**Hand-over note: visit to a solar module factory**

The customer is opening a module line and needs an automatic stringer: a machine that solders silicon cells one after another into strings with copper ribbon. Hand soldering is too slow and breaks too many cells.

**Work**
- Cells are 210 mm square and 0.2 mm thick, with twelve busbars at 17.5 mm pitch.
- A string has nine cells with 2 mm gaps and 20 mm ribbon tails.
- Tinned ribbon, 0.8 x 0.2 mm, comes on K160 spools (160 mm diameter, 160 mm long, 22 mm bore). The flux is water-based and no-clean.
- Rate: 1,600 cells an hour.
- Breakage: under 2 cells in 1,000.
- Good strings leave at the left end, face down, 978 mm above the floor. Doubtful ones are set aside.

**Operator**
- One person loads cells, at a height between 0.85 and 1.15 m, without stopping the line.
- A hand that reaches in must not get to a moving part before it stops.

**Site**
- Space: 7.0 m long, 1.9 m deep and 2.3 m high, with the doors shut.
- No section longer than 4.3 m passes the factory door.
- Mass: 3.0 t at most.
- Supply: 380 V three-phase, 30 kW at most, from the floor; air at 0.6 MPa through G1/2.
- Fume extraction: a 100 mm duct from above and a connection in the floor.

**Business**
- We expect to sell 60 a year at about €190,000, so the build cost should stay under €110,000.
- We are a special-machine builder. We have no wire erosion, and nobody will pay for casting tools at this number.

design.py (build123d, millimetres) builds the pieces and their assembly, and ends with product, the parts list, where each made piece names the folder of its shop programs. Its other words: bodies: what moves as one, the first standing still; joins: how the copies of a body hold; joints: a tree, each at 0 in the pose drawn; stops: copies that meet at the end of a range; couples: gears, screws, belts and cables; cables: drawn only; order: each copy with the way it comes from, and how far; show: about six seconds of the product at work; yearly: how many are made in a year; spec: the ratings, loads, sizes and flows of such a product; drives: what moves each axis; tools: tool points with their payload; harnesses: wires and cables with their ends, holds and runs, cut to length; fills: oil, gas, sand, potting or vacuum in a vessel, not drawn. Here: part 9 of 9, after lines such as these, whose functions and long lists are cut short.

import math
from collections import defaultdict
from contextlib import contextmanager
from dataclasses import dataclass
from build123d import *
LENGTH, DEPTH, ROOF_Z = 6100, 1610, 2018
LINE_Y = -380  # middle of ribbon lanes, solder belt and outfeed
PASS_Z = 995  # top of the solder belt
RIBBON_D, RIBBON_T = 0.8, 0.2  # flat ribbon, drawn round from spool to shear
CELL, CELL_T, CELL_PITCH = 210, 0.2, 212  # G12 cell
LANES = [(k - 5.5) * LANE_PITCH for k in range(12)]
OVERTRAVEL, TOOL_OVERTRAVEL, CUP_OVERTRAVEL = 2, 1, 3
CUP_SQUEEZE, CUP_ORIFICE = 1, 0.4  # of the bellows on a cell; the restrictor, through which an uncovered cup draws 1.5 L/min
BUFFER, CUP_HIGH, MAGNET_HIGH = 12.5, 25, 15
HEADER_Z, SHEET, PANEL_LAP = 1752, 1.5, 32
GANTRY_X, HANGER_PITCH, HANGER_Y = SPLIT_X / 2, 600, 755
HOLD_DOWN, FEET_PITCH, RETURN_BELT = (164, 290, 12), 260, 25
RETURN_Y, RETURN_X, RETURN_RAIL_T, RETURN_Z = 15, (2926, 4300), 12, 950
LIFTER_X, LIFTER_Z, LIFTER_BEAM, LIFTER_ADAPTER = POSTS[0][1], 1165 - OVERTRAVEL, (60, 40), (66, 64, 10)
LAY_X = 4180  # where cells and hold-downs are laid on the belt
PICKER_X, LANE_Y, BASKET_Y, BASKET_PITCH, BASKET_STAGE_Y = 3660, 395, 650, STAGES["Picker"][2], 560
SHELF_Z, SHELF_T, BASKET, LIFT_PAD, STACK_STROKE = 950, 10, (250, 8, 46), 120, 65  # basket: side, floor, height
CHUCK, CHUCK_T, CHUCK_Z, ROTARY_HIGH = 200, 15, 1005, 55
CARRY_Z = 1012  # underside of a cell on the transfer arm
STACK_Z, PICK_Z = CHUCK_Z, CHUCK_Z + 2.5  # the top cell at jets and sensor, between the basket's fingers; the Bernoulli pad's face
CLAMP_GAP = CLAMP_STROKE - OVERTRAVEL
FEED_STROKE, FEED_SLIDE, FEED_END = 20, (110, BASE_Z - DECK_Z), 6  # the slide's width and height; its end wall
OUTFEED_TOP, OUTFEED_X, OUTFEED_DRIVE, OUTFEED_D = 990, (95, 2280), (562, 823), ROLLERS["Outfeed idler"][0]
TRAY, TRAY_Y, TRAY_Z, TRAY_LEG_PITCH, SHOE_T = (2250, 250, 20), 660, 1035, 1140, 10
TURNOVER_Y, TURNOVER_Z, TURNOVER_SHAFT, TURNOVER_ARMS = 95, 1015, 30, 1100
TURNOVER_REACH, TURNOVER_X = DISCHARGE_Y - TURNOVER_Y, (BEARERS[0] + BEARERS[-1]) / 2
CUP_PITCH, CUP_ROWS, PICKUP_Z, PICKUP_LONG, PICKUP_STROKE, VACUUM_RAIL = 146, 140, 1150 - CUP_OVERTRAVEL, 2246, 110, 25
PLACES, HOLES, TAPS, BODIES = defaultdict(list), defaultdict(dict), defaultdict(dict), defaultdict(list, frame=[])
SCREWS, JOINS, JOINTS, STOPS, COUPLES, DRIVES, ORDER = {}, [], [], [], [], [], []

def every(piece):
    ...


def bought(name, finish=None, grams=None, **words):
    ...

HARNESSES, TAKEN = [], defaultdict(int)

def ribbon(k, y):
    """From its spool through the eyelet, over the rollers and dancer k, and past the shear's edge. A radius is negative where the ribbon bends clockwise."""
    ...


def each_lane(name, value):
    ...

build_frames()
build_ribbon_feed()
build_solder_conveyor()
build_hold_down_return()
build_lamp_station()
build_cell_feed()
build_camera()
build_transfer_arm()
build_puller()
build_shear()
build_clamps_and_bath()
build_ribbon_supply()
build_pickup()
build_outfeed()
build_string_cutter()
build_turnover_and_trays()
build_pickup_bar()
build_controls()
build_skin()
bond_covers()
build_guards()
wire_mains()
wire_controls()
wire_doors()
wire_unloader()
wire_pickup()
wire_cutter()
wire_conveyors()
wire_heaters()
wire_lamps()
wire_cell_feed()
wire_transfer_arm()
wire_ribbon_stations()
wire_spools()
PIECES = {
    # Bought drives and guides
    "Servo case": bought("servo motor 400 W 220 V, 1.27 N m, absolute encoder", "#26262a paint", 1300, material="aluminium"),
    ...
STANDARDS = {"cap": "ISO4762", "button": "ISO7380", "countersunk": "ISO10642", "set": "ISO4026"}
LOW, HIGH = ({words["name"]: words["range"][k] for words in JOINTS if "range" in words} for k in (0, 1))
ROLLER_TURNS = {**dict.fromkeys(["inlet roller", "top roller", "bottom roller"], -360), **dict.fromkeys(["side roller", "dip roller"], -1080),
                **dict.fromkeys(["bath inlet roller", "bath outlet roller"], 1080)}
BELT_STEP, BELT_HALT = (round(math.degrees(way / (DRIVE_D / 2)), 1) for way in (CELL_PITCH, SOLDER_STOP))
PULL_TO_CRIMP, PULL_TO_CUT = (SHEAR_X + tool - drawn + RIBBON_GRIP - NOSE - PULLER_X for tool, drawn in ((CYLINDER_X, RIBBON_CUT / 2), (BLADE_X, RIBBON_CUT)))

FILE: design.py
# Where the pickup's lift stops with a string on the outfeed belt, in a tray and on the turnover's cups
SET_DOWN = {name: z + CELL_T + RIBBON_T - CUP_SQUEEZE - (PICKUP_Z - VACUUM_RAIL - CUP_HIGH)
            for name, z in (("outfeed", OUTFEED_TOP), ("tray", TRAY_Z + SHEET), ("turnover", TURNOVER_Z + 10 + CUP_HIGH))}

product = {
    "name": "Automatic solar cell stringer",
    "yearly": 60,
    "pieces": {
        **{name: {**words, "threads": [*words.get("threads", []), *TAPS[name].values()]} if TAPS[name] and {"bought", "threads"} & {*words} else words
           for name, words in PIECES.items()},
        **{name: bought(f"{STANDARDS[kind]} M{d}x{length}") for name, (kind, d, length) in SCREWS.items()},
    },
    "bodies": BODIES,
    "joins": JOINS,
    "joints": JOINTS,
    "stops": STOPS,
    "couples": COUPLES,
    "drives": DRIVES,
    "tools": [
        {"on": "Head plate-1", "at": (LAY_X, RETURN_Y, CARRY_Z), "payload_kg": 1},
        {"on": "Bernoulli gripper-1", "at": (PICKER_X, LANE_Y, PICK_Z), "payload_kg": 0.05},
        {"on": "Lift pad-1", "at": (PICKER_X, BASKET_Y, SHELF_Z - 5), "payload_kg": 4},
        {"on": "Magnet bar-1", "at": (LIFTER_X, LINE_Y, PASS_Z + HOLD_DOWN[2] - LOW["lifter lift"] - OVERTRAVEL), "payload_kg": 1},
        {"on": "Pickup bar-1", "at": (GANTRY_X, LINE_Y, PICKUP_Z), "payload_kg": 1},
        {"on": "Turnover bar-1", "at": (TURNOVER_X, TURNOVER_Y - TURNOVER_REACH, TURNOVER_Z), "payload_kg": 1},
    ],
    "fills": [{"in": "Flux tray-1", "of": "water", "litres": 0.5}],  # a water-based no-clean flux

    # Supplies, each line of which is among the harnesses
    #   380 V 3N~ 50 A from the works: 5 x 16 mm2, gland, isolator, main breaker C50, branch breakers C40, C10 and C6; earth bars on both frames.
    #   220 V heat, behind C40 and contactor 1, 10 mm2: 8 lamps of 9 A on two power controllers, 9 x 1.5 mm2, to a ceramic terminal block in the
    #     lamp box; 14 cartridge heaters in 4 zones on the third, 2 x 0.75 mm2, with an earth lead to the conveyor. Thermocouples go to the PLC and to
    #     the controller's limiters.
    #   220 V motion, behind C10 and contactor 2: four servo drives for turnover, outfeed, traverse, pickup lift, cutter shift, solder belt, lifter, lamp lift,
    #     picker, shuttle, transfer, basket change, chuck, puller and stretch, each by a motor cable and an encoder cable; blower 380 V 1.1 A with a
    #     thermal cut-out, behind 2 A fuses, 4 x 1.5 mm2; the second power supply.
    #   24 V 20 A for motors, from the second supply, 4 mm2 to the PLC's motor drivers: twelve spools 10.8 A, discharge drum 2, stack lift 1.3, head lift 1.3,
    #     return drum 1.1; 16.5 A in all.
    #   24 V 20 A for controls, behind C6, shared out by the circuit protector (FUSES): PLC 4.2 A, drives' logic 4, vision computer with the camera 2,
    #     safety circuit 1.4, fans 1.8, field box 1, panel 0.6, curtains' senders 0.5, door locks 1.2; 16.7 A in all. The PLC switches lights, magnets and
    #     ejectors, and reads the dancer board, the pyrometer and the sensors; the field box serves the valve island and the ribbon stations' reed switches.
    #   EtherCAT: PLC, servo drives, power controllers, field box.
    #   Fuse links in the power controllers: 10 A for each lamp and 8 A for each heater zone. The lamp head's thermostat lies in the coil lead of contactor 1.
    #   Safety relay: three stop buttons, three light curtains and six door switches; it drops both contactors, and with them every motor, the drives' torque and
    #     the dump valve, and closes again only at the panel's reset button.
    #   Air 0.6 MPa at G1/2: the air set feeds the valve island and the ejectors; the island feeds nine cylinders, the air knife and the Bernoulli gripper.
    #   Suction: hotplates, flux trap, blower, and a hose through the floor to the works' extraction.
    "cables": [ribbon(k, y) for k, y in enumerate(LANES, 1)],
    "harnesses": HARNESSES,
    "order": ORDER,
    "show": [
        {"move": {"solder belt": BELT_HALT, "lamp lift": LOW["lamp lift"], "puller": HIGH["puller"], "picker": LOW["picker"], "stack lift": 45, "shuttle": HIGH["shuttle"], "chuck": 3,
                  "head lift": LOW["head lift"] + OVERTRAVEL, "lifter lift": LOW["lifter lift"] + OVERTRAVEL,
                  "pickup lift": SET_DOWN["outfeed"] + CUP_SQUEEZE, "stretch clamp": -CLAMP_GAP}, "seconds": 0.9},
        {"move": {"jaw": LOW["jaw"], "head lift": HIGH["head lift"], "lifter lift": 0, "pickup lift": 0, "stack lift": 0}, "seconds": 0.5},
        {"move": {"puller": PULL_TO_CRIMP, "stretch": HIGH["puller"] - PULL_TO_CRIMP, **each_lane("dancer", (HIGH["puller"] - PULL_TO_CRIMP) / 2)}, "seconds": 0.2},
        *[{"move": {"crimper": at}, "seconds": 0.1} for at in (LOW["crimper"], 0)],
        {"move": {"puller": PULL_TO_CUT, "stretch": HIGH["stretch"], **each_lane("dancer", 140), **each_lane("dancer pulley", 300), **each_lane("spool", 200), **ROLLER_TURNS,
                  "ribbon feed": FEED_STROKE, "transfer": LANE_Y - RETURN_Y, "picker": 0, "lifter traverse": HIGH["lifter traverse"],
                  "traverse": TURNOVER_Y - TURNOVER_REACH - LINE_Y}, "seconds": 0.6},
        {"move": {"clamp": -CLAMP_GAP, "shear": LOW["shear"], "stretch clamp": 0, "head lift": CHUCK_Z + 0.5 - CARRY_Z,
                  "pickup lift": SET_DOWN["turnover"] + CUP_SQUEEZE, "string cutter": LOW["string cutter"]}, "seconds": 0.4},
        {"move": {"puller": LOW["puller"], "shear": 0, "head lift": 0, "pickup lift": 0, "string cutter": 0}, "seconds": 0.4},
        {"move": {"jaw": 0, "gripper lift": HIGH["gripper lift"]}, "seconds": 0.2},
        {"move": {"puller": 0, "ribbon feed": 0, "stretch": 0, **each_lane("dancer", 0), **each_lane("dancer pulley", 360), **each_lane("spool", 360), "shuttle": LOW["shuttle"],
                  "chuck": 0, "traverse": LOW["traverse"]}, "seconds": 1},
        {"move": {"transfer": LOW["transfer"], "turnover": 90, "lamp lift": 0, "lifter traverse": 0, "gripper lift": 0,
                  "pickup lift": SET_DOWN["tray"] + CUP_SQUEEZE + RIBBON_T}, "seconds": 1},
        {"move": {"transfer": 0, "turnover": 180, "shuttle": 0, "cutter shift": HIGH["cutter shift"], "solder belt": BELT_STEP, "return belts": 540, "outfeed": 480,
                  "discharge": 360, "pickup lift": 0, "basket change": -BASKET_PITCH}, "seconds": 1},
    ],
    "spec": {
        "size": (LENGTH, DEPTH, 2020),
        "grams": 2300000,
        "volts": 380,
        "watts": 25000,
        "bar": 6,
        "range_c": (20, 250),
        "wafer": CELL,
        "wetted": ["Flux tray-1", "Ribbon roller-1", "Dip axle-1", "Dip yoke-1"],
        "meets": ["no-clean flux"],
        "hot": dict.fromkeys(every("Cartridge heater"), 200),  # the sheath, in a hotplate held at 120 to 150
        "mates": [["Air set-1", "G1/2"]],
    },
}
